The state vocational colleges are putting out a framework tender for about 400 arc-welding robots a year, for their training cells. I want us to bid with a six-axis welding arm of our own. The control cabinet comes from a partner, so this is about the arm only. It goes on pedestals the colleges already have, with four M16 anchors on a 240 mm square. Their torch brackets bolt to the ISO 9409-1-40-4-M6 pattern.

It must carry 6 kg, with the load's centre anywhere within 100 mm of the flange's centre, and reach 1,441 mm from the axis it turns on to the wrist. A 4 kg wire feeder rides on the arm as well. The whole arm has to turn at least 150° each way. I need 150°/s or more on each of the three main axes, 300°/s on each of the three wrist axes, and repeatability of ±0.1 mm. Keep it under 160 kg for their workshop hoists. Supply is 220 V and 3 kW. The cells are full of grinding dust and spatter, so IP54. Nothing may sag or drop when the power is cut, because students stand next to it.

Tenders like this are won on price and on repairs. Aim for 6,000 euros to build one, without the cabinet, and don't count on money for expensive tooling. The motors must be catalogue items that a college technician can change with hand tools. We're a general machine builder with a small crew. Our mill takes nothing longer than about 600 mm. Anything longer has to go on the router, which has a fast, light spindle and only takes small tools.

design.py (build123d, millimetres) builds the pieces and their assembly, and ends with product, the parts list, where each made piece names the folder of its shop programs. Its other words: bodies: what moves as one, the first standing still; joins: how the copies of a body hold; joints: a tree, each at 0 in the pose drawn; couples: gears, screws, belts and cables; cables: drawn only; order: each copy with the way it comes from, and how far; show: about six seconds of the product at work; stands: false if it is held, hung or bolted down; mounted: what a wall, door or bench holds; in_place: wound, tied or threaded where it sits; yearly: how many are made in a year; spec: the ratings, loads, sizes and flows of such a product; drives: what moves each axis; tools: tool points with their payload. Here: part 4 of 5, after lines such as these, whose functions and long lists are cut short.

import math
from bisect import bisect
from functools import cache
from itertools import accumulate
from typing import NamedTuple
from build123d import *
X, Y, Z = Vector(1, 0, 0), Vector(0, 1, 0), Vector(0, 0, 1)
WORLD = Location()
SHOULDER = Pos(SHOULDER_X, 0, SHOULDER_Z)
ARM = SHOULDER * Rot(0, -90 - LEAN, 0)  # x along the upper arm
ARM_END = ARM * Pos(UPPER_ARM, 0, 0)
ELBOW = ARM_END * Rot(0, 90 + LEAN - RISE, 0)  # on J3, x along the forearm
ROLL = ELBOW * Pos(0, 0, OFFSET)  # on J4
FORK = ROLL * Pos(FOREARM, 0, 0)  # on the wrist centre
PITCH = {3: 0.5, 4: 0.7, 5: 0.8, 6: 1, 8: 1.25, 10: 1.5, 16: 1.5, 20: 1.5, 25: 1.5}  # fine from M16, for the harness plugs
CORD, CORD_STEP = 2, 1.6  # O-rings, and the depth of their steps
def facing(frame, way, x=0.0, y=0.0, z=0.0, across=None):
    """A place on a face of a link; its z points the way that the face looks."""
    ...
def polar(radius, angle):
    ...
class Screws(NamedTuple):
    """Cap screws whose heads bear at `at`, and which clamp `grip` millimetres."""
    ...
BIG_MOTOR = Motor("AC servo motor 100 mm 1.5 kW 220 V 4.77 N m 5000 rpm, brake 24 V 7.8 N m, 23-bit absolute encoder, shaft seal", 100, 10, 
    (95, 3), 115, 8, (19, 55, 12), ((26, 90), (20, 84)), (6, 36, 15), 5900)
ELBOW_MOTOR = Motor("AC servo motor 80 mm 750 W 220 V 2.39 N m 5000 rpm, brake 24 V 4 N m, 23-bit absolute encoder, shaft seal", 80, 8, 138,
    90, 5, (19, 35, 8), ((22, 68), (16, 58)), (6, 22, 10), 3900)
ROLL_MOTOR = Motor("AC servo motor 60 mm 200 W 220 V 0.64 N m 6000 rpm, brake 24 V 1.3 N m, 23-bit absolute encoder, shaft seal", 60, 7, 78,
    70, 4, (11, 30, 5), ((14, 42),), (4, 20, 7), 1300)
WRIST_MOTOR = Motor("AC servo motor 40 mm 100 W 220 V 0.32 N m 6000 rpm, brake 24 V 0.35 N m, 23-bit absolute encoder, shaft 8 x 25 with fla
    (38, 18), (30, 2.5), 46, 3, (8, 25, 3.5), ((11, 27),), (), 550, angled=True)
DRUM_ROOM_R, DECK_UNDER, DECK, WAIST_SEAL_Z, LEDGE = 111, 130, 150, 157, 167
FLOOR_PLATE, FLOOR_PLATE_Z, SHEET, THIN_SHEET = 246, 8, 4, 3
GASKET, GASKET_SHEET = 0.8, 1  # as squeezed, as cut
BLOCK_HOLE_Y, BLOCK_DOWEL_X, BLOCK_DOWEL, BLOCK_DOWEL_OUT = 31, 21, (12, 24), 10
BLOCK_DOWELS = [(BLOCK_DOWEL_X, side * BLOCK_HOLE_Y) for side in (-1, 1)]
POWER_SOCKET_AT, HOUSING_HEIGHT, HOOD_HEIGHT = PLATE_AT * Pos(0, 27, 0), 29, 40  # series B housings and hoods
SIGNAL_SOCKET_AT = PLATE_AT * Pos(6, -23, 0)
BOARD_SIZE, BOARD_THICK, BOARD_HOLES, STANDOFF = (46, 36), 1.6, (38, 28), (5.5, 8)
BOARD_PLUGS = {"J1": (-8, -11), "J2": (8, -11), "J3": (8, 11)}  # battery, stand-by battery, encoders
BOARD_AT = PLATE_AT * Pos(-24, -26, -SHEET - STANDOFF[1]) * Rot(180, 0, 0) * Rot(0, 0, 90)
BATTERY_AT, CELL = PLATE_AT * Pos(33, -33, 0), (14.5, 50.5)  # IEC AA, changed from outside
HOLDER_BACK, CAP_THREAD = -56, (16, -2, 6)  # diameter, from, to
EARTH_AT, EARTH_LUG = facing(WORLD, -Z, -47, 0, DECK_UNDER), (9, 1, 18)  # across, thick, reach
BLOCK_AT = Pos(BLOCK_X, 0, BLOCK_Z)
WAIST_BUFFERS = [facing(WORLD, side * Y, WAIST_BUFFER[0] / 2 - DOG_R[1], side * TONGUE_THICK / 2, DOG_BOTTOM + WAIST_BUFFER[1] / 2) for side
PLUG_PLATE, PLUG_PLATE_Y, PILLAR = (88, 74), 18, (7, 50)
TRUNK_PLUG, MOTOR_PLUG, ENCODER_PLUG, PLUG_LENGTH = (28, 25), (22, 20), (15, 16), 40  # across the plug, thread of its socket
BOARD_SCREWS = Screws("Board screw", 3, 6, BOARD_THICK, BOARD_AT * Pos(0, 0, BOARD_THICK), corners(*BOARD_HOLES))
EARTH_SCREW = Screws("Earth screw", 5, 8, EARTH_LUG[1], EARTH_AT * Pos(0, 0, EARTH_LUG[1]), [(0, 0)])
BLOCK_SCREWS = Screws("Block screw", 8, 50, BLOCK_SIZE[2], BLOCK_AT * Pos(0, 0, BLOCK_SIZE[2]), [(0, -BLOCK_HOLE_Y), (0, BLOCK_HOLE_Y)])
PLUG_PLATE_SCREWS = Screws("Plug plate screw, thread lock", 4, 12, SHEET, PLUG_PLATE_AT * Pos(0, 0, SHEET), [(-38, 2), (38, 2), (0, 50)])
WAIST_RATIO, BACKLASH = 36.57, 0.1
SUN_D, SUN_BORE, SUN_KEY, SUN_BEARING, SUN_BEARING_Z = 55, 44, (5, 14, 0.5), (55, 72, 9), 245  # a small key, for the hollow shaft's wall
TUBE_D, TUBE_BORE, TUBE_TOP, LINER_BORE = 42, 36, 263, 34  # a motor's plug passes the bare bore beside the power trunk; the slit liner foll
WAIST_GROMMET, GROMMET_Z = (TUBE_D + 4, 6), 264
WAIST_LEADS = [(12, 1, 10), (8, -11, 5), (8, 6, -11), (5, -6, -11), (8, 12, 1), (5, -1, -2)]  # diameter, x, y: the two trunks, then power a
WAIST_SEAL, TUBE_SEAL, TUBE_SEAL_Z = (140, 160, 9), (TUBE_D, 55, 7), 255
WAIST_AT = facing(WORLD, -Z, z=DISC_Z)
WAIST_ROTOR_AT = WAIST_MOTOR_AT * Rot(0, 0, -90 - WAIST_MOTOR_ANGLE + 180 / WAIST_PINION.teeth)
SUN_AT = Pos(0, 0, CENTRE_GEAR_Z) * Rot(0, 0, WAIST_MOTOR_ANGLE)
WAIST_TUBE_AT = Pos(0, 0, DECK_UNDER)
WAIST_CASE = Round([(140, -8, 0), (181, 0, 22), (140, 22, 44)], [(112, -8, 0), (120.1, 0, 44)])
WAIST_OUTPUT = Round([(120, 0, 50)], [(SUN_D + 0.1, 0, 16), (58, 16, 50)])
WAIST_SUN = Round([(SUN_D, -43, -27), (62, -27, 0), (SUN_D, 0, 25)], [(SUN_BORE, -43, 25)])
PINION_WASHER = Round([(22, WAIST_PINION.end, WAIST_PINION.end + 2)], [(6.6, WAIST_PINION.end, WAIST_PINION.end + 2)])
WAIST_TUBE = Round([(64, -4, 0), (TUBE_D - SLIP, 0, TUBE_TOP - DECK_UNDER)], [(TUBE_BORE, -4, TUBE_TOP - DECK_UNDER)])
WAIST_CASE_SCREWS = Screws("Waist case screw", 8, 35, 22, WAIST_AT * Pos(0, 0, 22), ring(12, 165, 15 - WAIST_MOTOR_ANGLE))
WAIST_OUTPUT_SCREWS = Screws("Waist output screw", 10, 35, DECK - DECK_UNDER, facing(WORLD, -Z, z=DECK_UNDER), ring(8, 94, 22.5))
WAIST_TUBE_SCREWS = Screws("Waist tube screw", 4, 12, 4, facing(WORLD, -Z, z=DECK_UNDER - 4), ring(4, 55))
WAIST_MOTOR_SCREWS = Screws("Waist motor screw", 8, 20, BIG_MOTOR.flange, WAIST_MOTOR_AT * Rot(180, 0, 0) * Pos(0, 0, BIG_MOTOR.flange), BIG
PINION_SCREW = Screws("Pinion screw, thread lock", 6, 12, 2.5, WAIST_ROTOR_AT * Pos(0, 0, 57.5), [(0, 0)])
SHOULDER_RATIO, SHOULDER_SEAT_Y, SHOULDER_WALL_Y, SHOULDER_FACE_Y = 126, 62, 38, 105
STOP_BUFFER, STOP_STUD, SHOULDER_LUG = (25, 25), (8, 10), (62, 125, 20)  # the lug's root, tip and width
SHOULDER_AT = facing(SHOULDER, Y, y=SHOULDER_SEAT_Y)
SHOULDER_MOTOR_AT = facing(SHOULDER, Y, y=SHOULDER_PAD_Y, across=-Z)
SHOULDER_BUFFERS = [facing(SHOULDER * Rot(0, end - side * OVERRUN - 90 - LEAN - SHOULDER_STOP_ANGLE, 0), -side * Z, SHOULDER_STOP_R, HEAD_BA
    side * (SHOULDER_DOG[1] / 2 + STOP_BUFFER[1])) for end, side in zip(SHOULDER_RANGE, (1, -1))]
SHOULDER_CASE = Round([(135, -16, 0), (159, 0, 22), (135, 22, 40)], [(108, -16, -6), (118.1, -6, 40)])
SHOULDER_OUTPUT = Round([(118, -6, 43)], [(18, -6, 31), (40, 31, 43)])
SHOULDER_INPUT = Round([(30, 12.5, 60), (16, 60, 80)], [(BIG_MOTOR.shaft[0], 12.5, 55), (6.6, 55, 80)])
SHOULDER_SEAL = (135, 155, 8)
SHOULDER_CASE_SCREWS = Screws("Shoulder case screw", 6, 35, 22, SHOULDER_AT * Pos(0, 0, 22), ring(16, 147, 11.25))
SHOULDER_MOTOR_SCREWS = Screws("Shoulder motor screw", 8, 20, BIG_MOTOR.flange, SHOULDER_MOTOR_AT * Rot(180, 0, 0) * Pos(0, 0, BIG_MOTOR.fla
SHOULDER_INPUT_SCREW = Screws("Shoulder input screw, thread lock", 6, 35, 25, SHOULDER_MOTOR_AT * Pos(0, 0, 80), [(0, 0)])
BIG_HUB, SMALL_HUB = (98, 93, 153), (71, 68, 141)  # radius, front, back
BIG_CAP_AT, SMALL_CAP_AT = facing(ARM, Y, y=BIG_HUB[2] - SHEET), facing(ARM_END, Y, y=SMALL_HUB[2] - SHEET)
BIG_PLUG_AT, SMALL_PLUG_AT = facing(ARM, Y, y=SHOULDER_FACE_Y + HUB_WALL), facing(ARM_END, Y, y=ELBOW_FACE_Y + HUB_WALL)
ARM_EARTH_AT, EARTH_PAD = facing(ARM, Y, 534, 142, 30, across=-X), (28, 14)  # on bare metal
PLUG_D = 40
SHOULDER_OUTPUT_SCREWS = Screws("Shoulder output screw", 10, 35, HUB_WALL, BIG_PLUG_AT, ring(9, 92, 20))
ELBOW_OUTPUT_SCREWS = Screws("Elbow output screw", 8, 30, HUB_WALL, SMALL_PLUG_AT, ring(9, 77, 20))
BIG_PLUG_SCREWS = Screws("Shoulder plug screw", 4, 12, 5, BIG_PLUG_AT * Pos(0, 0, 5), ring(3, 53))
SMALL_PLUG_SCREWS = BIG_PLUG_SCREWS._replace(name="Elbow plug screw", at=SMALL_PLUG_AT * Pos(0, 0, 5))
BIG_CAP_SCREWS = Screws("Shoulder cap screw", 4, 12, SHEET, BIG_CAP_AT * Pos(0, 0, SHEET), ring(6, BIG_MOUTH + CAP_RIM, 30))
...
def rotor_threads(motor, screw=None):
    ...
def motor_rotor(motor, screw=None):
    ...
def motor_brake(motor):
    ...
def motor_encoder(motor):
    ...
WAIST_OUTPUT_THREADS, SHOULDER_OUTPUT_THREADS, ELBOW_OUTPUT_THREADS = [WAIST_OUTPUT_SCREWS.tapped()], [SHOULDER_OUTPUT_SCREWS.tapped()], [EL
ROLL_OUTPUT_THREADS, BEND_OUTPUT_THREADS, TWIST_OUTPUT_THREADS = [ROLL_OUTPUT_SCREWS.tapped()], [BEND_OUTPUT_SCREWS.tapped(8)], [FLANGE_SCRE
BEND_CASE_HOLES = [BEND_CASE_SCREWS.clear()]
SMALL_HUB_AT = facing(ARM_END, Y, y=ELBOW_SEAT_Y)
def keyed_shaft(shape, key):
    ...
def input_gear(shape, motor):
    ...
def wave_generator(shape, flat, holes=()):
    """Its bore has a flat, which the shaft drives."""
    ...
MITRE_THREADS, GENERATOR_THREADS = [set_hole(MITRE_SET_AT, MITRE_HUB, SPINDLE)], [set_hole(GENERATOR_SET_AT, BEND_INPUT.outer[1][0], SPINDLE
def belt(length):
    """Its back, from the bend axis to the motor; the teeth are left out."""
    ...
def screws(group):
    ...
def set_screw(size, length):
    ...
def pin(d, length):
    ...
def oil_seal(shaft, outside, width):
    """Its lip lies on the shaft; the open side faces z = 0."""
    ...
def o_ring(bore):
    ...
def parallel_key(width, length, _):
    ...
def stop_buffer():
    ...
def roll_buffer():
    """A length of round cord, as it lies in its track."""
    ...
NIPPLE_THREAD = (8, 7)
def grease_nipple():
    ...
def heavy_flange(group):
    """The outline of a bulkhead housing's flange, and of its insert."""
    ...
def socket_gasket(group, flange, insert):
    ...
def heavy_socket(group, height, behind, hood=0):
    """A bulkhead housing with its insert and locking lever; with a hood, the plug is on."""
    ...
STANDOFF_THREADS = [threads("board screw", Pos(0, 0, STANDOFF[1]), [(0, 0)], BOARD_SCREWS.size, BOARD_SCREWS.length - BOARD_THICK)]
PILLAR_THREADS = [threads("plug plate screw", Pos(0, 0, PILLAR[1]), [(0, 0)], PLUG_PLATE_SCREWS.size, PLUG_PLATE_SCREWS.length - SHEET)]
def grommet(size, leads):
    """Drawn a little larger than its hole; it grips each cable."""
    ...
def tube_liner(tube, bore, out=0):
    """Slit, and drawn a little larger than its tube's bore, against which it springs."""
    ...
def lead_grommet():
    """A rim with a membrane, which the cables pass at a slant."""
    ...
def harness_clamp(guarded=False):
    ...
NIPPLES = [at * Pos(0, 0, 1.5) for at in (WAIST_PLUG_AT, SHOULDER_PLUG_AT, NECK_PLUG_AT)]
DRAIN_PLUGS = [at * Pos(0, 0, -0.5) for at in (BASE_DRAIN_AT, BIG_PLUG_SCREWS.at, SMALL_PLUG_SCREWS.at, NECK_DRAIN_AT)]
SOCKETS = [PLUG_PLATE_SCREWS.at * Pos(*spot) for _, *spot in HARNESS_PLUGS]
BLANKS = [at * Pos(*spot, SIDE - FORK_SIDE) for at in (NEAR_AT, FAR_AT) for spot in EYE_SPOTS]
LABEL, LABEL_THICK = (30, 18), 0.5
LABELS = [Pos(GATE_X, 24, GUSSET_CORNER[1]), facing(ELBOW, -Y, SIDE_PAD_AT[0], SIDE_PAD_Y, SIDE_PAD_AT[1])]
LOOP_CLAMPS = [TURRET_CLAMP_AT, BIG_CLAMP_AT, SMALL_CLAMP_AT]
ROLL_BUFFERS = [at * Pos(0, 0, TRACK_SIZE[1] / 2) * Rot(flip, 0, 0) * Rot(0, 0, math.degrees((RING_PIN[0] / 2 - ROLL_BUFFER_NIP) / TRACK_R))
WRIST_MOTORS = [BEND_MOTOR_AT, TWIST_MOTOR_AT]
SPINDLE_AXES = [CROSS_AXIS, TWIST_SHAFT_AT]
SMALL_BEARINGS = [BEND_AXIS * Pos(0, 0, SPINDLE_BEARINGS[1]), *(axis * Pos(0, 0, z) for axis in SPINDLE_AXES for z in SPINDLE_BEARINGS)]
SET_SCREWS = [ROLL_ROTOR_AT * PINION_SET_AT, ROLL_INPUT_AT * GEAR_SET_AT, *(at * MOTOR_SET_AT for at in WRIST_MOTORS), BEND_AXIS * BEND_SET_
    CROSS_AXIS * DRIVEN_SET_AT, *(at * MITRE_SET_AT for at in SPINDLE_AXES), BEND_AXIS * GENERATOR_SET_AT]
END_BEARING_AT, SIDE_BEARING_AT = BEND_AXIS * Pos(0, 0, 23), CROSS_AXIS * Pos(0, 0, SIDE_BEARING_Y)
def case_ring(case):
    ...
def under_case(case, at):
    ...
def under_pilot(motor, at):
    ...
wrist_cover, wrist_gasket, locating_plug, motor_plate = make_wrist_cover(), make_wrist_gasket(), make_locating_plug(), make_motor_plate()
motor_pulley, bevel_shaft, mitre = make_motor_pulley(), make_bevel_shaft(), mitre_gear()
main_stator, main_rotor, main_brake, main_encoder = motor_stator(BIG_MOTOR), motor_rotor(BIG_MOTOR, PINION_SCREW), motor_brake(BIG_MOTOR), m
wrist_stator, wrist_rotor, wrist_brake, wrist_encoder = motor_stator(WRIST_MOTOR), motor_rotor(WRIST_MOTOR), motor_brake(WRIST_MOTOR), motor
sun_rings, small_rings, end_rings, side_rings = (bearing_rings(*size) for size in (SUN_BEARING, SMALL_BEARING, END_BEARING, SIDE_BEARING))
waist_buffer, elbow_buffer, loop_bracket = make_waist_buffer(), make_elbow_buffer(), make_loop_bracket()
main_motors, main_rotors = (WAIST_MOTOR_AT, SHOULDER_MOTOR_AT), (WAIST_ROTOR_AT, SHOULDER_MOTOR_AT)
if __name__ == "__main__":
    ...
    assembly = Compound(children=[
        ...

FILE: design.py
        *screws(EARTH_SCREW),  # Earth screw
        *screws(ARM_EARTH_SCREW),  # Arm earth screw
        BLOCK_AT * make_stop_block(),  # Stop block-1
        *screws(BLOCK_SCREWS),  # Block screw
        *[BLOCK_AT * Pos(*spot, BLOCK_DOWEL_OUT - BLOCK_DOWEL[1]) * pin(*BLOCK_DOWEL) for spot in BLOCK_DOWELS],  # Block dowel
        *[at * waist_buffer for at in WAIST_BUFFERS],  # Waist buffer
        *[at * stop_buffer() for at in SHOULDER_BUFFERS],  # Stop buffer
        *[at * elbow_buffer for at in ELBOW_BUFFERS],  # Elbow buffer
        *[at * grease_nipple() for at in NIPPLES],  # Grease nipple
        ELBOW_PLUG_AT * Pos(0, 0, -0.5) * set_screw(8, 8),  # Grease plug-1
        *[at * set_screw(6, 6) for at in DRAIN_PLUGS],  # Drain plug
        WAIST_TUBE_AT * make_waist_tube(),  # Waist tube-1
        WAIST_TUBE_AT * Pos(0, 0, CORD_STEP / 2) * o_ring(TUBE_D),  # Waist tube O-ring-1
        *screws(WAIST_TUBE_SCREWS),  # Waist tube screw
        WAIST_TUBE_AT * tube_liner(WAIST_TUBE, LINER_BORE),  # Waist tube liner-1
        facing(WORLD, Z, z=WAIST_SEAL_Z) * oil_seal(*WAIST_SEAL),  # Waist seal-1
        WAIST_AT * turned(WAIST_CASE, [WAIST_CASE_SCREWS.clear()], WAIST_AT),  # Waist reducer case-1
        WAIST_AT * turned(WAIST_OUTPUT, WAIST_OUTPUT_THREADS, WAIST_AT),  # Waist reducer output-1
        SUN_AT * keyed_shaft(WAIST_SUN, SUN_KEY),  # Waist reducer input-1
        under_case(WAIST_CASE, WAIST_AT) * o_ring(case_ring(WAIST_CASE)),  # Waist case O-ring-1
        *screws(WAIST_CASE_SCREWS),  # Waist case screw
        *screws(WAIST_OUTPUT_SCREWS),  # Waist output screw
        SUN_AT * key_at(SUN_D, *SUN_KEY) * parallel_key(*SUN_KEY),  # Centre gear key-1
        SUN_AT * make_centre_gear(),  # Centre gear-1
        Pos(0, 0, SUN_BEARING_Z) * sun_rings[0],  # Centre bearing inner-1
        Pos(0, 0, SUN_BEARING_Z) * sun_rings[1],  # Centre bearing outer-1
        Pos(0, 0, TUBE_SEAL_Z) * oil_seal(*TUBE_SEAL),  # Tube seal-1
        make_turret(),  # Turret-1
        Pos(0, 0, GROMMET_Z) * grommet(WAIST_GROMMET, WAIST_LEADS),  # Waist grommet-1
        *[at * main_stator for at in main_motors],  # Main motor stator
        *[at * main_rotor for at in main_rotors],  # Main motor rotor
        *[at * main_brake for at in main_motors],  # Main motor brake
        *[at * main_encoder for at in main_motors],  # Main motor encoder
        *[at * key_at(BIG_MOTOR.shaft[0], *BIG_MOTOR.key) * parallel_key(*BIG_MOTOR.key) for at in main_rotors],  # Main motor key
        *[under_pilot(BIG_MOTOR, at) * o_ring(motor_ring(BIG_MOTOR)) for at in main_motors],  # Main motor O-ring
        *screws(WAIST_MOTOR_SCREWS),  # Waist motor screw
        WAIST_ROTOR_AT * make_waist_pinion(),  # Waist pinion-1
        WAIST_ROTOR_AT * turned(PINION_WASHER, lead=0.2),  # Pinion washer-1
        *screws(PINION_SCREW),  # Pinion screw, thread lock
        BRACKET_AT * make_harness_bracket(),  # Harness bracket-1
        *screws(BRACKET_SCREWS),  # Bracket screw, thread lock
        *[at * harness_clamp(True) for at in LOOP_CLAMPS],  # Loop clamp
        ARM_CLAMP_AT * harness_clamp(),  # Harness clamp-1
        *[at * loop_bracket for at in LOOP_BRACKETS],  # Loop bracket
        *screws(BIG_BRACKET_SCREWS),  # Shoulder bracket screw, thread lock
        *screws(SMALL_BRACKET_SCREWS),  # Elbow bracket screw, thread lock
        *screws(TURRET_CLAMP_SCREWS),  # Turret clamp screw
        *screws(SHOULDER_MOTOR_SCREWS),  # Shoulder motor screw
        SHOULDER_AT * turned(SHOULDER_CASE, [SHOULDER_CASE_SCREWS.clear()], SHOULDER_AT),  # Shoulder reducer case-1
        SHOULDER_AT * turned(SHOULDER_OUTPUT, SHOULDER_OUTPUT_THREADS, SHOULDER_AT),  # Shoulder reducer output-1
        SHOULDER_MOTOR_AT * input_gear(SHOULDER_INPUT, BIG_MOTOR),  # Shoulder reducer input-1
        *screws(SHOULDER_INPUT_SCREW),  # Shoulder input screw, thread lock
        under_case(SHOULDER_CASE, SHOULDER_AT) * o_ring(case_ring(SHOULDER_CASE)),  # Shoulder case O-ring-1
        *screws(SHOULDER_CASE_SCREWS),  # Shoulder case screw
        facing(ARM, -Y, y=BIG_HUB[1] + SHOULDER_SEAL[2]) * oil_seal(*SHOULDER_SEAL),  # Shoulder seal-1
        ARM * make_upper_arm(),  # Upper arm-1
        *screws(SHOULDER_OUTPUT_SCREWS),  # Shoulder output screw
        *[at * locating_plug for at in (BIG_PLUG_AT, SMALL_PLUG_AT)],  # Locating plug
        *[at * Pos(0, 0, -CORD_STEP / 2) * o_ring(PLUG_D) for at in (BIG_PLUG_AT, SMALL_PLUG_AT)],  # Plug O-ring
        *screws(BIG_PLUG_SCREWS),  # Shoulder plug screw
        BIG_CAP_AT * make_shoulder_cap(),  # Shoulder cap-1
        *screws(BIG_CAP_SCREWS),  # Shoulder cap screw
        *screws(BIG_CLAMP_SCREWS),  # Shoulder clamp screw
        *screws(ELBOW_OUTPUT_SCREWS),  # Elbow output screw
        *screws(SMALL_PLUG_SCREWS),  # Elbow plug screw
        SMALL_CAP_AT * make_elbow_cap(),  # Elbow cap-1
        *screws(SMALL_CAP_SCREWS),  # Elbow cap screw
        *screws(SMALL_CLAMP_SCREWS),  # Elbow clamp screw
        *screws(ARM_CLAMP_SCREWS),  # Arm clamp screw
        facing(ARM_END, -Y, y=SMALL_HUB[1] + ELBOW_SEAL[2]) * oil_seal(*ELBOW_SEAL),  # Elbow seal-1
        ELBOW_AT * turned(ELBOW_CASE, [ELBOW_CASE_SCREWS.clear()], ELBOW_AT),  # Elbow reducer case-1
        SMALL_HUB_AT * turned(ELBOW_OUTPUT, ELBOW_OUTPUT_THREADS, SMALL_HUB_AT),  # Elbow reducer output-1
        ELBOW_MOTOR_AT * input_gear(ELBOW_INPUT, ELBOW_MOTOR),  # Elbow reducer input-1
        *screws(ELBOW_INPUT_SCREW),  # Elbow input screw, thread lock
        under_case(ELBOW_CASE, ELBOW_AT) * o_ring(case_ring(ELBOW_CASE)),  # Elbow case O-ring-1
        *screws(ELBOW_CASE_SCREWS),  # Elbow case screw
        ELBOW * make_elbow_housing(),  # Elbow housing-1
        ELBOW * LEAD_WINDOW_AT * lead_grommet(),  # Lead grommet-1
        ELBOW_MOTOR_AT * motor_stator(ELBOW_MOTOR),  # Elbow motor stator-1
        ELBOW_MOTOR_AT * motor_rotor(ELBOW_MOTOR, ELBOW_INPUT_SCREW),  # Elbow motor rotor-1
        ELBOW_MOTOR_AT * motor_brake(ELBOW_MOTOR),  # Elbow motor brake-1
        ELBOW_MOTOR_AT * motor_encoder(ELBOW_MOTOR),  # Elbow motor encoder-1
        ELBOW_MOTOR_AT * key_at(ELBOW_MOTOR.shaft[0], *ELBOW_MOTOR.key) * parallel_key(*ELBOW_MOTOR.key),  # Elbow motor key-1
        under_pilot(ELBOW_MOTOR, ELBOW_MOTOR_AT) * o_ring(motor_ring(ELBOW_MOTOR)),  # Elbow motor O-ring-1
        *screws(ELBOW_MOTOR_SCREWS),  # Elbow motor screw
        COVER_AT * make_elbow_cover(),  # Elbow cover-1
        *screws(ELBOW_COVER_SCREWS),  # Elbow cover screw
        PORT_AT * make_port_cap(),  # Port cap-1
        PORT_AT * Pos(0, 0, -CORD_STEP / 2) * o_ring(PORT_BORE),  # Port O-ring-1
        *screws(PORT_SCREWS),  # Port screw
        ELBOW_SOCKET_AT * SQUEEZE * socket_gasket(ELBOW_SOCKET_SCREWS, *heavy_flange(ELBOW_SOCKET_SCREWS)),  # Elbow connector gasket-1
        ELBOW_SOCKET_AT * heavy_socket(ELBOW_SOCKET_SCREWS, HOUSING_HEIGHT, 16, HOOD_HEIGHT),  # Elbow connector-1
        *screws(ELBOW_SOCKET_SCREWS),  # Elbow socket screw
        ROLL_MOTOR_AT * motor_stator(ROLL_MOTOR),  # Roll motor stator-1
        ROLL_ROTOR_AT * motor_rotor(ROLL_MOTOR),  # Roll motor rotor-1
        ROLL_MOTOR_AT * motor_brake(ROLL_MOTOR),  # Roll motor brake-1
        ROLL_MOTOR_AT * motor_encoder(ROLL_MOTOR),  # Roll motor encoder-1
        ROLL_ROTOR_AT * key_at(ROLL_MOTOR.shaft[0], *ROLL_MOTOR.key) * parallel_key(*ROLL_MOTOR.key),  # Roll motor key-1
        ROLL_MOTOR_AT * Pos(0, 0, CORD_STEP / 2) * o_ring(ROLL_MOTOR.pilot[0]),  # Roll motor O-ring-1
        *screws(ROLL_MOTOR_SCREWS),  # Roll motor screw
        facing(ROLL, -X, NECK_X) * oil_seal(*SLEEVE_SEAL),  # Sleeve seal-1
        ROLL_ROTOR_AT * make_roll_pinion(),  # Roll pinion-1
        ROLL_INPUT_AT * make_roll_gear(),  # Roll gear-1
        ROLL_INPUT_AT * key_at(ROLL_INPUT.outer[0][0], *ROLL_KEY) * parallel_key(*ROLL_KEY),  # Roll gear key-1
        *[at * set_screw(*SET_SCREW) for at in SET_SCREWS],  # Set screw, thread lock
        ROLL * make_neck(),  # Neck-1
        *[at * Pos(*spot, -DOWEL[1] / 2) * pin(*DOWEL) for at, spots in ((NECK_DOWELS_AT, NECK_DOWELS), (FORK_DOWEL_AT, FORK_DOWEL)) for spot in spots],  # Dowel
        *screws(NECK_SCREWS),  # Neck screw
        FIXED_STOP_AT * Pos(0, 0, ROLL_STOP_OUT - ROLL_STOP_PIN[1]) * pin(*ROLL_STOP_PIN),  # Roll stop pin-1
        STOP_RING_AT * make_roll_stop_ring(),  # Roll stop ring-1
        *[STOP_RING_AT * Pos(*spot) * pin(*RING_PIN) for spot in RING_PINS],  # Ring pin
        *[at * roll_buffer() for at in ROLL_BUFFERS],  # Roll buffer
        ROLL_AT * turned(ROLL_CASE, [ROLL_CASE_SCREWS.clear()], ROLL_AT),  # Roll reducer case-1
        ROLL_AT * turned(ROLL_OUTPUT, ROLL_OUTPUT_THREADS, ROLL_AT),  # Roll reducer output-1
        ROLL_INPUT_AT * keyed_shaft(ROLL_INPUT, ROLL_KEY),  # Roll reducer wave generator-1
        *screws(ROLL_CASE_SCREWS),  # Roll case screw
        ROLL * make_forearm_tube(),  # Forearm tube-1
        *screws(ROLL_OUTPUT_SCREWS),  # Roll output screw
        ROLL_SLEEVE_AT * make_roll_sleeve(),  # Roll sleeve-1
        *screws(SLEEVE_SCREWS),  # Sleeve screw

        ROLL_SLEEVE_AT * tube_liner(ROLL_SLEEVE, SLEEVE_LINER_BORE, SLEEVE_LINER_OUT),  # Roll sleeve liner-1
        FORK * make_wrist_fork(),  # Wrist fork-1
        facing(ROLL, X, TUBE_END_X) * grommet(FORK_GROMMET, FORK_LEADS),  # Fork grommet-1
        *[screw for pair in FORK_SCREWS for screw in screws(pair)],  # Fork screw
        *[at * SQUEEZE * wrist_gasket for at in (NEAR_AT, FAR_AT)],  # Wrist gasket
        *[at * Pos(0, 0, GASKET) * wrist_cover for at in (NEAR_AT, FAR_AT)],  # Wrist cover
        *[at * set_screw(3, COVER_WALL) for at in BLANKS],  # Blanking screw, thread lock
        *screws(NEAR_COVER_SCREWS),  # Near cover screw
        *screws(FAR_COVER_SCREWS),  # Far cover screw
        *[at * wrist_stator for at in WRIST_MOTORS],  # Wrist motor stator
        *[at * wrist_rotor for at in WRIST_MOTORS],  # Wrist motor rotor
        *[at * wrist_brake for at in WRIST_MOTORS],  # Wrist motor brake
        *[at * wrist_encoder for at in WRIST_MOTORS],  # Wrist motor encoder
        *[at * motor_plate for at in WRIST_MOTORS],  # Motor plate
        *[at * motor_pulley for at in WRIST_MOTORS],  # Motor pulley
        *screws(BEND_MOTOR_SCREWS),  # Bend motor screw
        *screws(TWIST_MOTOR_SCREWS),  # Twist motor screw
        *screws(BEND_PLATE_SCREWS),  # Bend plate screw, thread lock
        *screws(TWIST_PLATE_SCREWS),  # Twist plate screw, thread lock
        facing(FORK, -Y, y=-BELT_Y) * belt(BEND_BELT),  # Bend belt-1
        facing(FORK, Y, y=BELT_Y) * belt(TWIST_BELT),  # Twist belt-1
        BEND_AXIS * make_bend_pulley(),  # Bend pulley-1
        CROSS_AXIS * make_driven_pulley(),  # Driven pulley-1
        BEND_AT * turned(BEND_CASE, BEND_CASE_HOLES, BEND_AT),  # Bend reducer case-1
        BEND_AT * turned(BEND_OUTPUT, BEND_OUTPUT_THREADS, BEND_AT),  # Bend reducer output-1
        BEND_AXIS * wave_generator(BEND_INPUT, BEND_FLATS[0], GENERATOR_THREADS),  # Bend reducer wave generator-1
        BEND_AXIS * make_bend_shaft(),  # Bend shaft-1
        BEND_AXIS * make_bend_cap(),  # Bend cap-1
        BEND_AXIS * Pos(0, 0, BEND_SEAL_END - BEND_SEAL[2]) * oil_seal(*BEND_SEAL),  # Bend seal-1
        *[BEND_PORTS.at * Pos(*spot, -0.5) * set_screw(*BEND_PLUG) for spot in BEND_PORTS.spots],  # Bend grease plug
        *screws(BEND_CASE_SCREWS),  # Bend case screw
        *screws(BEND_OUTPUT_SCREWS),  # Bend output screw
        END_BEARING_AT * end_rings[0],  # End bearing inner-1
        END_BEARING_AT * end_rings[1],  # End bearing outer-1
        *[at * small_rings[0] for at in SMALL_BEARINGS],  # Shaft bearing inner
        *[at * small_rings[1] for at in SMALL_BEARINGS],  # Shaft bearing outer
        SIDE_BEARING_AT * side_rings[0],  # Side bearing inner-1
        SIDE_BEARING_AT * side_rings[1],  # Side bearing outer-1
        TWIST_AXIS * make_wrist_body(),  # Wrist body-1
        CROSS_AXIS * make_trunnion(),  # Trunnion-1
        CROSS_AXIS * Pos(0, 0, TRUNNION_SEAL_END - TRUNNION_SEAL[2]) * oil_seal(*TRUNNION_SEAL),  # Trunnion seal-1
        *[at * Pos(0, 0, -0.5) * set_screw(6, 6) for at in GEAR_PORTS + TWIST_PORTS],  # Wrist grease plug
        *screws(TRUNNION_SCREWS),  # Trunnion screw
        *[at * bevel_shaft for at in SPINDLE_AXES],  # Bevel shaft
        *[at * mitre for at in SPINDLE_AXES],  # Mitre gear
        TWIST_AXIS * make_bevel_carrier(),  # Bevel carrier-1
        *screws(CARRIER_SCREWS),  # Carrier screw
        TWIST_AT * turned(TWIST_CASE, [TWIST_CASE_SCREWS.clear()], TWIST_AT),  # Twist reducer case-1
        TWIST_AT * turned(TWIST_OUTPUT, TWIST_OUTPUT_THREADS, TWIST_AT),  # Twist reducer output-1
        TWIST_SHAFT_AT * wave_generator(TWIST_INPUT, BEVEL_FLATS[1]),  # Twist reducer wave generator-1
        TWIST_SHAFT_AT * turned(GENERATOR_WASHER, lead=0.1),  # Generator washer-1
        *screws(GENERATOR_SCREW),  # Generator screw, thread lock
        *screws(TWIST_CASE_SCREWS),  # Twist case screw
        FLANGE_AT * make_tool_flange(),  # Tool flange-1
        *screws(FLANGE_SCREWS),  # Flange screw
        *[at * buffer_pad(LABEL, LABEL_THICK) for at in LABELS],  # Warning label
    ])

# ================================================================ cables


HOOD_AT = ELBOW_SOCKET_AT * Pos(0, 0, HOUSING_HEIGHT + HOOD_HEIGHT)
# The loops at J2 and J3: how far their bows turn past the half circle, which gives the power trunk a radius of 95 (8 d); and the y of their centres
LOOP_FLARE, SHOULDER_LOOP_Y, ELBOW_LOOP_Y = 41, 280, (300, 316, 300)
SHOULDER_LOOP_STARTS, ELBOW_LOOP_STARTS = [(0, 0), (-21, 9)], [(0, 0), (21, -15), (-27, -21)]  # x and z, from the axis, at which each cable enters its bow
SERVICE_LOOP = [((0, 0, DECK_UNDER - 4), (0, 0, 1)), ((1, 11, 92), (-0.1, -0.7, 1)), ((36, 41, 47), (-1.1, -0.1, 0.6)), ((84, 11, 30), (-0.6, 1, -0.1)),
    ((49, -76, 56), (0.7, 0.4, -0.2)), ((9, -80, 61), (1.1, -0.3, -0.1))]  # the bundle's middle and its heading, from the waist tube back to the plugs
# The middle and the heading of the two wrist leads in the forearm tube: a coil of 0.49 m, bent to 7.5 d or more
WRIST_COIL = [((230, -3, 0), (0.95, -0.32, -0.03)), ((256, -20, -6), (0.67, -0.63, -0.4)), ((301, -31, -20), (0.97, 0.24, -0.11)), ((334, -7, -16), (0.49, 0.82, 0.29)),
    ((338, 29, 2), (-0.32, 0.8, 0.51)), ((312, 51, 22), (-0.88, 0.22, 0.41)), ((273, 43, 34), (-0.82, -0.56, 0.1)), ((251, 8, 31), (-0.13, -0.96, -0.23)),
    ((262, -28, 19), (0.63, -0.7, -0.33)), ((301, -43, 7), (0.98, 0.08, -0.18))]
WRIST_LEADS_APART = 7


def cable(d, *legs, finish="black rubber"):
    """Each leg is a body, a frame, and (point, heading) pairs in that frame."""
    through = [[body, (frame * Pos(*point)).position, Plane(frame * facing(WORLD, Vector(way).normalized(), across=Vector(way).cross(Vector(1, 2, 3)))).z_dir]
        for body, frame, *points in legs for point, way in points]
    return {"d": d, "finish": finish, "through": through}


def up_the_waist(number):
    """From its plug, round the floor of the base and up the waist tube: 0.53 m and more take the twist of J1."""
    (_, x, y), across, loop = WAIST_LEADS[number], X, []
    for point, heading in SERVICE_LOOP:
        way = Vector(heading).normalized()
        across = (across - way * across.dot(way)).normalized()
        loop.append((tuple(Vector(point) + across * x + way.cross(across) * y), way))
    return [
        ("base", SOCKETS[number], ((0, 0, PLUG_LENGTH), Z)),
        ("base", WORLD, *loop[::-1]),
        ("turret", WORLD, ((x, y, TUBE_TOP), Z), ((x, y, GROMMET_Z + WAIST_GROMMET[1]), Z)),
    ]


def tail(number, d, socket, u, v):
    """From the back of a socket in the connector plate to one in the plug plate."""
    return cable(d, ("base", socket, ((u, v, -18 if socket is POWER_SOCKET_AT else -14), -Z)), ("base", SOCKETS[number], ((0, 0, -SHEET - 2), Z)))


def axis_loop(frame, start, end, y):
    """The bow of a loop: out along a joint's axis, over, and back in line with the clamp or gland at `end`."""
    end, start = (frame.inverse() * end).position, Vector(start[0], y, start[1])
    span = Vector(end.X, y, end.Z) - start
    out, radius = span.normalized(), span.length / 2 / math.cos(math.radians(LOOP_FLARE))
    turns = [polar(1, angle) for angle in (*((70, 100) if start.X else (45, 90)), 135, 180, 180 + LOOP_FLARE)]
    bow = [(tuple(start + out * radius * (1 - cos) + Y * radius * sin), out * sin + Y * cos) for cos, sin in turns]
    return [*bow, ((end.X, y - span.length * math.tan(math.radians(LOOP_FLARE)), end.Z), -Y)]


def hood_loop(number):
    """From the elbow axis to a gland of the elbow connector."""
    gland = HOOD_AT * Pos(HOOD_GLANDS[number][1], 0)
    bow = axis_loop(ELBOW, ELBOW_LOOP_STARTS[number], gland, ELBOW_LOOP_Y[number])
    return [("elbow", ELBOW, *bow[:-1]), ("elbow", gland, ((0, 0, GUARD[0]), -Z), ((0, 0, 0), -Z))]


def trunk(number):
    """Through the waist, over the shoulder's loop of 0.55 m, along the back of the upper arm, and over the elbow's loop of 0.53 m."""
    d, across = TRUNKS[number]
    half = CLAMP_SIZE[0] / 2
    held = [((x, across, CLAMP_AXIS), X) for x in (-half, half, half + GUARD[0])]
    bend = ((-half - FIXED_BEND, across, CLAMP_AXIS + FIXED_BEND), -Z)
    bow = axis_loop(SHOULDER, SHOULDER_LOOP_STARTS[number], TURRET_CLAMP_AT * Pos(*held[0][0]), SHOULDER_LOOP_Y)
    crossing = [((-130, -3, CLAMP_AXIS + 15), (1, 0.15, 0))] if number else []  # the signal trunk changes sides over the power trunk

    def backward(points):
        return [(point, -way) for point, way in points[::-1]]

    return cable(
        d,
        *up_the_waist(number),
        ("turret", TURRET_CLAMP_AT, *held),
        ("turret", SHOULDER, *backward(bow)),
        ("upper arm", BIG_CLAMP_AT, *backward([bend, *held])),
        ("upper arm", ARM_CLAMP_AT, *crossing, *held[:2]),
        ("upper arm", SMALL_CLAMP_AT, bend, *held),
        *hood_loop(number),
    )


TAILS = [tail(0, 10, POWER_SOCKET_AT, 0, 0), tail(2, 6, POWER_SOCKET_AT, -30, 0), tail(4, 6, POWER_SOCKET_AT, 30, 0),
    tail(1, 4, SIGNAL_SOCKET_AT, 0, 2), tail(3, 3, SIGNAL_SOCKET_AT, -5, 4), tail(5, 3, SIGNAL_SOCKET_AT, 5, 4)]
TRUNK_CABLES = [trunk(0), trunk(1)]
TURRET_CABLES = [
    cable(8, *up_the_waist(2),
        ("turret", WORLD, ((6, -11, 290), Z), ((36, -17, 333), (0.7, -0.5, 0.5)), ((47, -58, 354), (0, -1, 0.3)), ((47, -116, 368), (0, -1, 0.2)),
            ((10, -154, 375), -X), ((-1, -154, 375), -X))),
    cable(5, *up_the_waist(3),
        ("turret", WORLD, ((-6, -11, 325), Z), ((28, -15, 382), (0.7, -0.3, 0.7)), ((44, -55, 412), (0, -1, 0.4)), ((44, -116, 432), (0, -1, 0.3)),
            ((8, -151, 441), -X), ((-4, -151, 441), -X))),
    cable(8, *up_the_waist(4), ("turret", WORLD, ((48, -4, 306), (1, -0.3, 0.1)), ((110, -70, 315), -Y), ((110, -92, 315), -Y))),
    cable(5, *up_the_waist(5),
        ("turret", WORLD, ((-1, -2, 284), Z), ((38, -3, 320), (1, -0.2, 0.1)), ((80, -70, 326), (0.1, -1, 0)), ((84, -112, 323), (0.2, -1, -0.1)),
            ((106, -146, 319), (0.5, -1, 0)), ((110, -161, 319), -Y))),
]


def elbow_lead(d, aside, x, z, *points):
    """From the elbow connector, through the window of the motor pocket."""
    window = Rot(0, -LEAD_WINDOW_ANGLE, 0)
    return cable(d, ("elbow", ELBOW, ((x, 59, z), -Y)),
        ("elbow", ELBOW * window, ((100, -4, aside), (-0.15, -1, -0.2)), ((78, -43, aside), LEAD_WAY), ((62, -80, aside), -Y)), ("elbow", ELBOW, *points))


def wrist_lead(number, *points):
    """From the elbow connector, through the lined roll sleeve and a loose coil in the forearm tube, to the fork's grommet: from the sleeve on, 0.59 m
    take the twist of J4. Beyond the grommet it is long enough for its motor to be plugged outside the fork."""
    d, *gripped = FORK_LEADS[number]
    z, across, coil = WRIST_LEADS_APART * (number - 0.5), Z, []
    for point, heading in WRIST_COIL:
        way = Vector(heading).normalized()
        across = (across - way * across.dot(way)).normalized()
        coil.append((tuple(Vector(point) + across * z), way))
    tube = [((ROLL_FACE_X + TUBE_WEB + 2, 0, z), X), *coil, *(((TUBE_END_X + along, *gripped), X) for along in (0, FORK_GROMMET[1]))]
    return cable(d, ("elbow", ROLL, ((66, 59, z), -Y), ((66, 48, z), -Y), ((80, 14, z), (1, -1, 0)), ((114, 0, z), X)),
        ("forearm", ROLL, *tube), ("forearm", FORK, *points),
        ("forearm", WRIST_MOTORS[number] * motor_plug(WRIST_MOTOR), ((0, 0, 0), -Z)))


ELBOW_CABLES = [
    elbow_lead(*ELBOW_LEADS[0], 88, 106, ((58, -123, 1.5), (0, -1, -0.22)), ((58, -135, 0), -Y)),
    elbow_lead(*ELBOW_LEADS[1], 80, 112, ((52, -148, 26), (0, -1, -0.2)), ((51, -190, 2), (0, -1, -0.4)), ((51, -201, 0), -Y)),
    cable(7, ("elbow", ELBOW, ((66, 59, 104), -Y), ((63, 27, 99), -Y), ((63, 0, 126), Z))),
    wrist_lead(0, ((-248, -18, 30), X), ((-222, -17, 31), (1, 0.15, 0)), ((-198, -6, 32), (1, 0.7, -0.1))),
    wrist_lead(1, ((-250, -6, 30), X), ((-224, -6, 31), X)),
]


def battery_wires(k):
    """From the holder to the board, and from the board to the signal socket; k is the pole."""
    cell, encoders = (((BOARD_PLUGS[plug][0] + k, BOARD_PLUGS[plug][1], BOARD_THICK), way) for plug, way in (("J1", -Z), ("J3", Z)))
    return [
        [("base", BATTERY_AT, ((0, k, HOLDER_BACK), -Z), ((-22, k - 5, HOLDER_BACK - 14), -X), ((-52, k, -42), Z)), ("base", BOARD_AT, cell)],
        [("base", BOARD_AT, encoders), ("base", SIGNAL_SOCKET_AT, ((-20, k - 9, -38 - k), X), ((-5, k - 5, -14), Z))],
    ]


BATTERY_CABLES = [cable(1.5, *legs, finish=colour) for colour, k in (("red plastic", -1), ("black plastic", 1)) for legs in battery_wires(k)]
# The base's earth wire lies in a loop under the deck: it lets the connector plate out farther than the harness does, and is the last to come taut
EARTH_WIRES = [cable(EARTH_WIRE, *legs, finish="#9fbf2a plastic") for legs in (
    [("base", POWER_SOCKET_AT, ((-38, -9, -18), -Z)),
        ("base", WORLD, ((-166, -47, 80), (0.5, 0, 1)), ((-140, -42, 104), (1, 0.2, 0.3)), ((-95, -18, 106), (1, 0.8, 0)), ((-50, 22, 106), (1, 0.6, 0)),
            ((10, 46, 108), (1, 0.4, 0)), ((28, 70, 110), Y), ((2, 92, 112), -X), ((-55, 78, 116), (-1, -0.7, 0)), ((-88, 30, 120), (-0.2, -1, 0.1))),
        ("base", EARTH_AT, ((-EARTH_LUG[2], 0, 2.6), X))],
    [("upper arm", ARM_EARTH_AT, ((-EARTH_LUG[2], 0, 2.6), -X)),
        ("upper arm", SMALL_CLAMP_AT, ((-45, -22, 30), (1, 0.4, -0.3)), ((0, -10, 24), X), ((CLAMP_SIZE[0] / 2 + GUARD[0], -9, 24), X)), *hood_loop(2)],
)]

# ================================================================ product

WHITE, BLACK = "#e9e8e1 paint", "black paint"
IRON, CAST, ALLOY, GEAR_STEEL, URETHANE = "ductile iron", "aluminium A356", "aluminium 6061-T6", "case-hardening steel 16MnCr5", "TPU"  # polyurethane of 92 Shore A
SCREW_GROUPS = [group for group in list(globals().values()) if isinstance(group, Screws)] + FORK_SCREWS
BRIGHT_SCREWS = [NEAR_COVER_SCREWS, FAR_COVER_SCREWS, ELBOW_COVER_SCREWS, PORT_SCREWS, BIG_CAP_SCREWS, SMALL_CAP_SCREWS]
MOTOR_PARTS = {"stator": 0.56, "rotor": 0.2, "brake": 0.2, "encoder": 0.04}  # shares of the mass


def made(material, finish, *names):
    return {name: {"folder": name.lower().replace(" ", "_"), "material": material, "finish": finish} for name in names}


def bought(name, finish="steel", grams=None, tapped=(), place=WORLD, stud=(), **more):
    holes = [(feature, place.inverse() * feature.at * Pos(*spot)) for feature in tapped for spot in feature.spots]
    listed = [{"male": False, "d": f.thread, "pitch": PITCH[f.thread], "from": at.position, "to": (at * Pos(0, 0, -f.tap)).position} for f, at in holes]
    listed += [{"male": True, "d": stud[0], "pitch": PITCH[stud[0]], "from": [0, 0, 0], "to": [0, 0, -stud[1]]}] if stud else []
    return {"bought": name, "finish": finish, **({"grams": round(grams)} if grams else {}), **({"threads": listed} if listed else {}), **more}


def motor_pieces(name, motor, screw=None):
    return {f"{name} motor {part}": bought(motor.name, "steel" if part == "rotor" else BLACK, share * motor.grams,
        rotor_threads(motor, screw) if part == "rotor" else ()) for part, share in MOTOR_PARTS.items()}


def reducer_pieces(name, model, third, grams, tapped, place, finish="steel", hub=()):
    parts = {"case": (), "output": (tapped, place), third: (hub,)}
    return {f"{name} reducer {part}": bought(model, finish, mass, *holes) for (part, holes), mass in zip(parts.items(), grams)}


def plug_piece(poles, plug, grams):
    return bought(f"keyed circular plug {plug[0]} with panel socket M{plug[1]} x {PITCH[plug[1]]}, {poles}", "black plastic", grams, stud=(plug[1], SHEET + 2))


def bearing_pieces(name, model, grams=None):
    return {f"{name} bearing {ring_}": bought(model, grams=grams and grams / 2) for ring_ in ("inner", "outer")}


def seal_piece(size):
    return bought("oil seal TC {} x {} x {} FKM".format(*size), "black rubber", material="rubber FKM")


def key_piece(key):
    return bought(f"parallel key DIN 6885 A {key[0]} x {key[0]} x {key[1]}", material="steel C45")


def cap_thread(male):
    return [{"male": male, "d": CAP_THREAD[0], "pitch": 1, "from": [0, 0, CAP_THREAD[2]], "to": [0, 0, CAP_THREAD[1]]}]


def names(*items):
    """Copies by name: a group of screws gives all its copies, and a plain name the first."""
    return [name for item in items for name in ([f"{item.name}-{k + 1}"
        for k in range(len(item.spots))] if isinstance(item, Screws) else [item if item[-1].isdigit() else f"{item}-1"])]


def numbered(name, count):
    return [f"{name}-{k + 1}" for k in range(count)]


def motor_copies(name, number=1, parts=MOTOR_PARTS):
    return [f"{name} motor {part}-{number}" for part in parts]


def stator_copies(name, number=1):
    return motor_copies(name, number, ("stator", "brake", "encoder"))


def rings(name, number=1):
    return [f"{name} bearing {ring_}-{number}" for ring_ in ("inner", "outer")]


def axis_of(at):
    return Plane(at).z_dir


def hinge(name, on, moves, at, span=None):
    return {"name": name, "type": "hinge", "on": on, "moves": moves, "at": at.position, "axis": axis_of(at), **({"range": span} if span else {})}


def couple(follows, drive, ratio, between, **more):
    return {"follows": follows, "drive": drive, **({"ratio": ratio} if ratio else {}), "between": names(*between), **more}


def drive(joint, motor, number, rated, peak, speed, **more):
    return {"joint": joint, "by": motor_copies(motor, number, ("stator", "rotor")), "rated": rated, "peak": peak, "speed": speed, "brake": True, **more}


def put(*items, by=None, travel=150):
    """A step of the assembly; `by` is a place whose z points to where the pieces come from."""
    copies = [name for item in items for name in ([item] if str(item)[0] == "@" else names(item))]
    return {"put": copies, **({"from": axis_of(by), "travel": travel} if by else {})}


def screw_in(*groups):
    return [put(group, by=group.at, travel=group.length + 220) for group in groups]


def back(at):
    return at * Rot(180, 0, 0)


def side(at):
    return facing(at, X)


def group(name, *steps):
    return {"group": name, "steps": list(steps)}


def spindle_steps(number, housing, *first):
    """A bevel shaft in its two bearings, with its mitre gear; `first` are pressed to the bare housing."""
    at = SPINDLE_AXES[number - 1]
    return [
        put(housing),
        *(put(*copies, by=back(at), travel=40) for copies in first),
        put(*rings("Shaft", 2 * number), by=back(at), travel=40),
        put(f"Bevel shaft-{number}", by=at, travel=70),
        put(*rings("Shaft", 2 * number + 1), by=at, travel=40),
        put(f"Mitre gear-{number}", by=back(at), travel=30),
        put(f"Set screw, thread lock-{number + 6}", by=side(at), travel=40),
    ]


def wrist_motor_steps(number, motor_screws):
    at = WRIST_MOTORS[number - 1]
    return [
        put(*motor_copies("Wrist", number)),
        put(f"Motor plate-{number}", by=at, travel=30),
        *screw_in(motor_screws),
        put(f"Motor pulley-{number}", by=at, travel=30),
        put(f"Set screw, thread lock-{number + 2}", by=side(at), travel=40),
    ]


BLANKING_SCREWS = [f"Blanking screw, thread lock-{k + 1}" for k in range(len(BLANKS))]
FORK_SCREW_NAMES = [[f"Fork screw-{2 * k + n}" for n in (1, 2)] for k in range(len(FORK_SCREWS))]
ABOVE, BELOW = WORLD, back(WORLD)
NEAR, FAR = facing(WORLD, -Y), facing(WORLD, Y)
AHEAD, BEHIND = facing(ROLL, X), facing(ROLL, -X)

product = {
    "name": "Six-axis articulated arc-welding robot arm",
    "yearly": 400,
    "pieces": {
        **made(IRON, BLACK, "Base"),
        **made(IRON, WHITE, "Turret"),
        "Upper arm": {**made(IRON, WHITE, "Upper arm")["Upper arm"], "inside": "dark grey paint"},  # foundry primer in the cored beam
        **made(CAST, WHITE, "Elbow housing", "Elbow cover", "Neck", "Forearm tube", "Wrist fork", "Wrist cover"),  # the foundry's T6 treatment is no step here
        **made(ALLOY, WHITE, "Wrist body", "Port cap"),
        **made(ALLOY, "aluminium", "Trunnion", "Bevel carrier", "Bend cap", "Motor pulley", "Bend pulley", "Driven pulley", "Roll sleeve"),
        **made(GEAR_STEEL, "steel", "Waist pinion", "Centre gear", "Roll pinion", "Roll gear"),
        **made("steel C45", "steel", "Bend shaft", "Bevel shaft", "Waist tube"),
        **made("steel C45", "blackened steel", "Tool flange", "Locating plug"),
        **made("mild steel S235", BLACK, "Connector plate", "Floor plate", "Stop block"),
        **made("mild steel S235", WHITE, "Shoulder cap", "Elbow cap", "Harness bracket", "Loop bracket"),
        **made("mild steel S235", "zinc steel", "Motor plate", "Plug plate", "Roll stop ring"),
        **made(URETHANE, "black rubber", "Waist buffer"),
        **made(URETHANE, "#d8d6cc plastic", "Elbow buffer"),
        **made("rubber NBR", "black rubber", "Plate gasket", "Wrist gasket"),
        **made("FR4", "green plastic", "Battery board"),
        **motor_pieces("Main", BIG_MOTOR, PINION_SCREW),
        **motor_pieces("Elbow", ELBOW_MOTOR, ELBOW_INPUT_SCREW),
        **motor_pieces("Roll", ROLL_MOTOR),
        **motor_pieces("Wrist", WRIST_MOTOR),
        **reducer_pieces("Waist", f"hollow cycloidal reducer 27C, ratio {WAIST_RATIO}, 265 N m, with angular contact main bearings", "input", (3600, 4300, 600),
            WAIST_OUTPUT_THREADS, WAIST_AT),
        **reducer_pieces("Shoulder", f"cycloidal reducer 42N, ratio {SHOULDER_RATIO}, 412 N m, with angular contact main bearings", "input", (2400, 3700, 200),
            SHOULDER_OUTPUT_THREADS, SHOULDER_AT),
        **reducer_pieces("Elbow", f"cycloidal reducer 25N, ratio {ELBOW_RATIO}, 245 N m, with angular contact main bearings", "input", (1450, 2150, 200),
            ELBOW_OUTPUT_THREADS, SMALL_HUB_AT),
        **reducer_pieces("Roll", f"hollow strain wave reducer size 20, ratio {ROLL_RATIO}, sealed, with crossed roller bearing", "wave generator",
            (620, 500, 280), ROLL_OUTPUT_THREADS, ROLL_AT),
        **reducer_pieces("Bend", f"flat strain wave reducer size 17, ratio {BEND_RATIO}, 16 N m, peak 37 N m, sealed, with crossed roller bearing", "wave generator",
            (320, 120, 70), BEND_OUTPUT_THREADS, BEND_AT, hub=GENERATOR_THREADS),
        **reducer_pieces("Twist", f"flat strain wave reducer size 17, ratio {TWIST_RATIO}, 11 N m, peak 23 N m, sealed, with crossed roller bearing", "wave generator", (260, 140, 90),
            TWIST_OUTPUT_THREADS, TWIST_AT, "blackened steel"),
        **bearing_pieces("Centre", "ball bearing 6811, 55 x 72 x 9", 84),
        **bearing_pieces("Side", "ball bearing 6810-2RS, 50 x 65 x 7", 52),
        **bearing_pieces("Shaft", "ball bearing 698-2RS C3, 8 x 19 x 6"),
        **bearing_pieces("End", "BEARING 695"),
        "Mitre gear": bought(f"mitre gear module {MITRE.module}, {MITRE.teeth} teeth, bore {SPINDLE}, hardened steel", grams=15, tapped=MITRE_THREADS),
        "Bend belt": bought(f"toothed belt HTD {BEND_BELT}-5M-{BELT_WIDTH}", "black rubber", 14, material="rubber CR"),
        "Twist belt": bought(f"toothed belt HTD {TWIST_BELT}-5M-{BELT_WIDTH}", "black rubber", 19, material="rubber CR"),
        **{f"{name} seal": seal_piece(size) for name, size in (("Waist", WAIST_SEAL), ("Tube", TUBE_SEAL), ("Shoulder", SHOULDER_SEAL), ("Elbow", ELBOW_SEAL),
            ("Sleeve", SLEEVE_SEAL), ("Bend", BEND_SEAL), ("Trunnion", TRUNNION_SEAL))},
        **{f"{name} O-ring": {"bought": f"ORING {bore}x{CORD}"}
            for name, bore in (("Waist tube", TUBE_D), ("Plug", PLUG_D), ("Main motor", motor_ring(BIG_MOTOR)), ("Elbow motor", motor_ring(ELBOW_MOTOR)),
                ("Roll motor", ROLL_MOTOR.pilot[0]), ("Port", PORT_BORE))},
        **{f"{name} case O-ring": {"bought": f"ORING {case_ring(case)}x{CORD}"}
            for name, case in (("Waist", WAIST_CASE), ("Shoulder", SHOULDER_CASE), ("Elbow", ELBOW_CASE))},
        **{f"{name} key": key_piece(key) for name, key in (("Centre gear", SUN_KEY), ("Main motor", BIG_MOTOR.key), ("Elbow motor", ELBOW_MOTOR.key),
            ("Roll motor", ROLL_MOTOR.key), ("Roll gear", ROLL_KEY))},
        **{g.name: {"bought": f"ISO4762 M{g.size}x{g.length}", "finish": "zinc steel" if g in BRIGHT_SCREWS else "blackened steel"} for g in SCREW_GROUPS},
        "Set screw, thread lock": {"bought": "ISO4026 M{}x{}".format(*SET_SCREW)},
        "Grease plug": {"bought": "ISO4026 M8x8", "finish": "zinc steel"},
        "Grease nipple": bought("grease nipple DIN 71412 A M8, taper thread", "zinc steel", 4, stud=NIPPLE_THREAD),
        **{name: {"bought": "ISO4026 M6x6", "finish": "zinc steel"} for name in ("Drain plug", "Wrist grease plug")},
        "Bend grease plug": {"bought": "ISO4026 M{}x{}".format(*BEND_PLUG), "finish": "zinc steel"},
        "Blanking screw, thread lock": {"bought": f"ISO4026 M3x{COVER_WALL}", "finish": "zinc steel"},
        "Dowel": {"bought": "ISO2338 {}x{}".format(*DOWEL)},
        "Block dowel": {"bought": "ISO2338 {}x{}".format(*BLOCK_DOWEL)},
        "Roll stop pin": {"bought": "ISO2338 {}x{}".format(*ROLL_STOP_PIN)},
        "Ring pin": {"bought": "ISO2338 {}x{}".format(*RING_PIN)},
        "Roll buffer": bought("round cord {} x {}, polyurethane 92 Shore A".format(*ROLL_BUFFER), "#d8d6cc plastic", material=URETHANE, flexible=True),
        "Standoff": bought(f"hexagon standoff M3 x {STANDOFF[1]}, stud {SHEET} long", "zinc steel", tapped=STANDOFF_THREADS, stud=(BOARD_SCREWS.size, SHEET)),
        "Pillar": bought(f"hexagon standoff M4 x {PILLAR[1]}, stud {SHEET} long", "zinc steel", tapped=PILLAR_THREADS, stud=(PLUG_PLATE_SCREWS.size, SHEET)),
        "Generator washer": bought("washer DIN 9021 4.3 x 12 x 1", material="mild steel S235"),
        "Pinion washer": bought("washer DIN 440 R 6.6 x 22 x 2", material="mild steel S235"),
        "Stop buffer": bought("stop buffer {} x {}, polyurethane 92 Shore A on a steel plate, stud M8".format(*STOP_BUFFER), "#d8d6cc plastic", 28, stud=STOP_STUD),
        "Power socket": bought("heavy-duty connector size 16 B, bulkhead housing, modules of 6 poles 40 A, 8 poles 16 A and 20 poles 10 A + PE, 250 V", BLACK, 260),
        "Trunk connector": plug_piece("19 poles 250 V 15 A", TRUNK_PLUG, 45),
        "Motor connector": plug_piece("4 poles 250 V 30 A + 2 poles 5 A", MOTOR_PLUG, 30),
        "Encoder connector": plug_piece("12 poles 30 V 1.5 A, screened", ENCODER_PLUG, 20),
        "Signal socket": bought("M23 flange socket, 19 poles, 63 V 7 A", BLACK, 55),
        "Elbow connector": bought("heavy-duty connector size 10 B, housing and hood with three bend-guard glands, modules of 8 poles 16 A and 12 poles 10 A at 250 V, and 17 signal poles + PE", BLACK, 300),
        **{f"{name} gasket": bought(f"flange gasket, {size}", "black rubber", material="rubber NBR")
            for name, size in (("Power socket", "size 16 B"), ("Flange", "26 square"), ("Elbow connector", "size 10 B"))},

        "Battery": bought("lithium cell ER14505 3.6 V 2.7 Ah", "#d9b43a plastic", 18),
        "Battery holder": bought("panel battery holder for one AA cell, with lead and plug", "black plastic", 14, threads=cap_thread(False)),
        "Battery cap": bought("sealed screw cap of the panel battery holder", "black plastic", 3, threads=cap_thread(True)),
        "Earth lug": bought("ring terminal M5 for 2.5 mm2, serrated", "zinc steel", 2, material="copper"),
        "Fork grommet": bought("split cable grommet 40 for two cables", "black rubber", 8, material="rubber NBR"),
        "Waist grommet": bought("split cable grommet 46 for six cables", "black rubber", 9, material="rubber NBR"),
        "Waist tube liner": bought(f"slit polyamide tube {TUBE_BORE} x {LINER_BORE}", "white plastic", material="PA6", flexible=True),
        "Roll sleeve liner": bought(f"slit polyamide tube {SLEEVE_BORE} x {SLEEVE_LINER_BORE}", "white plastic", material="PA6", flexible=True),
        "Lead grommet": bought("oblong cable grommet 24 x 28", "black rubber", 2, material="rubber NBR"),
        "Loop clamp": bought("split cable clamp for 12 and 8 mm, polypropylene, with two rubber bend guards", "black plastic", 22),
        "Harness clamp": bought("split cable clamp for 12 and 8 mm, polypropylene", "black plastic", 16),
        "Warning label": bought("self-adhesive aluminium label {} x {}, 'Arm falls: prop it before loosening this motor'".format(*LABEL), "#f2c81e paint", material=ALLOY),
    },
    "bodies": {
        "base": names("Base"),
        "turret": names("Turret", "Waist reducer case", "Waist case O-ring", WAIST_CASE_SCREWS, "Centre bearing outer", "Tube seal", "Waist grommet",
            *stator_copies("Main", 1), *stator_copies("Main", 2), "Main motor O-ring-1", "Main motor O-ring-2", WAIST_MOTOR_SCREWS, SHOULDER_MOTOR_SCREWS,
            "Harness bracket", BRACKET_SCREWS, "Loop clamp-1", TURRET_CLAMP_SCREWS, "Shoulder reducer case", "Shoulder case O-ring", SHOULDER_CASE_SCREWS,
            "Grease nipple-1", "Grease nipple-2", "Stop buffer-1", "Stop buffer-2", "Warning label-1"),
        "centre gear": names("Waist reducer input", "Centre gear key", "Centre gear", "Centre bearing inner"),
        "waist rotor": names("Main motor rotor-1", "Main motor key-1", "Waist pinion", "Pinion washer", PINION_SCREW),
        "shoulder rotor": names("Main motor rotor-2", "Main motor key-2", "Shoulder reducer input", SHOULDER_INPUT_SCREW),
        "upper arm": names("Upper arm", "Shoulder reducer output", "Elbow reducer output", "Shoulder seal", "Elbow seal", SHOULDER_OUTPUT_SCREWS,
            ELBOW_OUTPUT_SCREWS, "Locating plug-1", "Locating plug-2", "Plug O-ring-1", "Plug O-ring-2", BIG_PLUG_SCREWS, SMALL_PLUG_SCREWS, "Shoulder cap",
            "Elbow cap", BIG_CAP_SCREWS, SMALL_CAP_SCREWS, "Loop clamp-2", "Loop clamp-3", BIG_CLAMP_SCREWS, SMALL_CLAMP_SCREWS, "Harness clamp",
            *numbered("Loop bracket", 2), BIG_BRACKET_SCREWS, SMALL_BRACKET_SCREWS, ARM_CLAMP_SCREWS, "Earth lug-2", ARM_EARTH_SCREW, "Drain plug-2", "Drain plug-3"),
        "elbow": names("Elbow housing", "Lead grommet", "Elbow reducer case", "Elbow case O-ring", ELBOW_CASE_SCREWS, *stator_copies("Elbow"),
            "Elbow motor O-ring", ELBOW_MOTOR_SCREWS, "Elbow cover", ELBOW_COVER_SCREWS, "Port cap", "Port O-ring", PORT_SCREWS, "Elbow connector",
            "Elbow connector gasket", ELBOW_SOCKET_SCREWS, *stator_copies("Roll"), ROLL_MOTOR_SCREWS, "Neck", "Dowel-1", "Dowel-2", NECK_SCREWS,
            "Roll stop pin-1", "Roll reducer case", ROLL_CASE_SCREWS, "Roll motor O-ring", "Sleeve seal", "Grease plug", "Grease nipple-3", "Drain plug-4",
            "Elbow buffer-1", "Elbow buffer-2", "Warning label-2"),
        "elbow rotor": names("Elbow motor rotor", "Elbow motor key", "Elbow reducer input", ELBOW_INPUT_SCREW),
        "roll rotor": names("Roll motor rotor", "Roll motor key", "Roll pinion", "Set screw, thread lock-1"),
        "roll gear": names("Roll reducer wave generator", "Roll gear key", "Roll gear", "Set screw, thread lock-2"),
        "forearm": names("Forearm tube", "Roll reducer output", ROLL_OUTPUT_SCREWS, "Roll stop ring", *numbered("Ring pin", 2), *numbered("Roll buffer", 4),
            "Roll sleeve", "Roll sleeve liner", SLEEVE_SCREWS, "Dowel-3", "Wrist fork", "Bend seal", *numbered("Bend grease plug", 2),
            "Fork grommet", *BLANKING_SCREWS, *sum(FORK_SCREW_NAMES, []), "Wrist gasket-1", "Wrist gasket-2", "Wrist cover-1", "Wrist cover-2", NEAR_COVER_SCREWS,
            FAR_COVER_SCREWS, *stator_copies("Wrist", 1), *stator_copies("Wrist", 2), "Motor plate-1", "Motor plate-2", BEND_MOTOR_SCREWS, TWIST_MOTOR_SCREWS,
            BEND_PLATE_SCREWS, TWIST_PLATE_SCREWS, "Bend belt", "Twist belt", "Bend reducer case", "Bend cap", BEND_CASE_SCREWS, "Shaft bearing outer-1",
            "Side bearing outer"),
        "bend rotor": names("Wrist motor rotor-1", "Motor pulley-1", "Set screw, thread lock-3"),
        "twist rotor": names("Wrist motor rotor-2", "Motor pulley-2", "Set screw, thread lock-4"),
        "bend shaft": names("Bend shaft", "Bend reducer wave generator", "Bend pulley-1", "Set screw, thread lock-5", "Set screw, thread lock-9",
            "Shaft bearing inner-1", "End bearing inner"),
        "wrist": names("Wrist body", "Bend reducer output", BEND_OUTPUT_SCREWS, "End bearing outer", "Trunnion", TRUNNION_SCREWS, "Side bearing inner",
            "Trunnion seal", *numbered("Wrist grease plug", 4),
            "Bevel carrier", CARRIER_SCREWS, *(f"Shaft bearing outer-{k}" for k in (2, 3, 4, 5)), "Twist reducer case", TWIST_CASE_SCREWS),
        "cross shaft": names("Bevel shaft-1", "Mitre gear-1", "Set screw, thread lock-7", "Driven pulley-1", "Set screw, thread lock-6",
            "Shaft bearing inner-2", "Shaft bearing inner-3"),
        "twist shaft": names("Bevel shaft-2", "Mitre gear-2", "Set screw, thread lock-8", "Twist reducer wave generator", "Shaft bearing inner-4",
            "Shaft bearing inner-5", "Generator washer", GENERATOR_SCREW),
        "flange": names("Tool flange", "Twist reducer output", FLANGE_SCREWS),
    },
    # Pressed bearing rings are drawn tight; seals are drawn at their bores' size, without their own press allowance
    "joins": [
        *([*names(piece, seat), "press"] for piece, seat in (
            ("Waist seal", "Base"), ("Tube seal", "Turret"), ("Shoulder seal", "Upper arm"), ("Elbow seal", "Upper arm"), ("Waist grommet", "Turret"),
            ("Lead grommet", "Elbow housing"), ("Fork grommet", "Wrist fork"), ("Sleeve seal", "Elbow housing"), ("Waist tube liner", "Waist tube"),
            ("Block dowel-1", "Base"), ("Block dowel-2", "Base"),
            ("Dowel-1", "Elbow housing"), ("Dowel-2", "Elbow housing"), ("Dowel-3", "Forearm tube"), ("Roll stop pin-1", "Neck"),
            ("Ring pin-1", "Roll stop ring"), ("Ring pin-2", "Roll stop ring"), ("Roll sleeve liner", "Roll sleeve"), ("Bend seal", "Bend cap"), ("Trunnion seal", "Trunnion"),
            ("Centre bearing inner", "Waist reducer input"), ("Centre bearing outer", "Turret"), ("Side bearing inner", "Trunnion"), ("Side bearing outer", "Wrist fork"),
            ("End bearing inner", "Bend shaft"), ("Shaft bearing inner-1", "Bend shaft"),
            *((f"Shaft bearing inner-{k}", f"Bevel shaft-{k // 2}") for k in (2, 3, 4, 5)),
            *((f"Shaft bearing outer-{k}", "Trunnion" if k < 4 else "Bevel carrier") for k in (2, 3, 4, 5)),
        )),
        *([*names(f"{joint} buffer-{k}", seat), "glue"] for joint, seat in (("Waist", "Stop block"), ("Elbow", "Elbow housing")) for k in (1, 2)),
        [*names("Warning label-1", "Turret"), "glue"],
        [*names("Warning label-2", "Elbow housing"), "glue"],
    ],
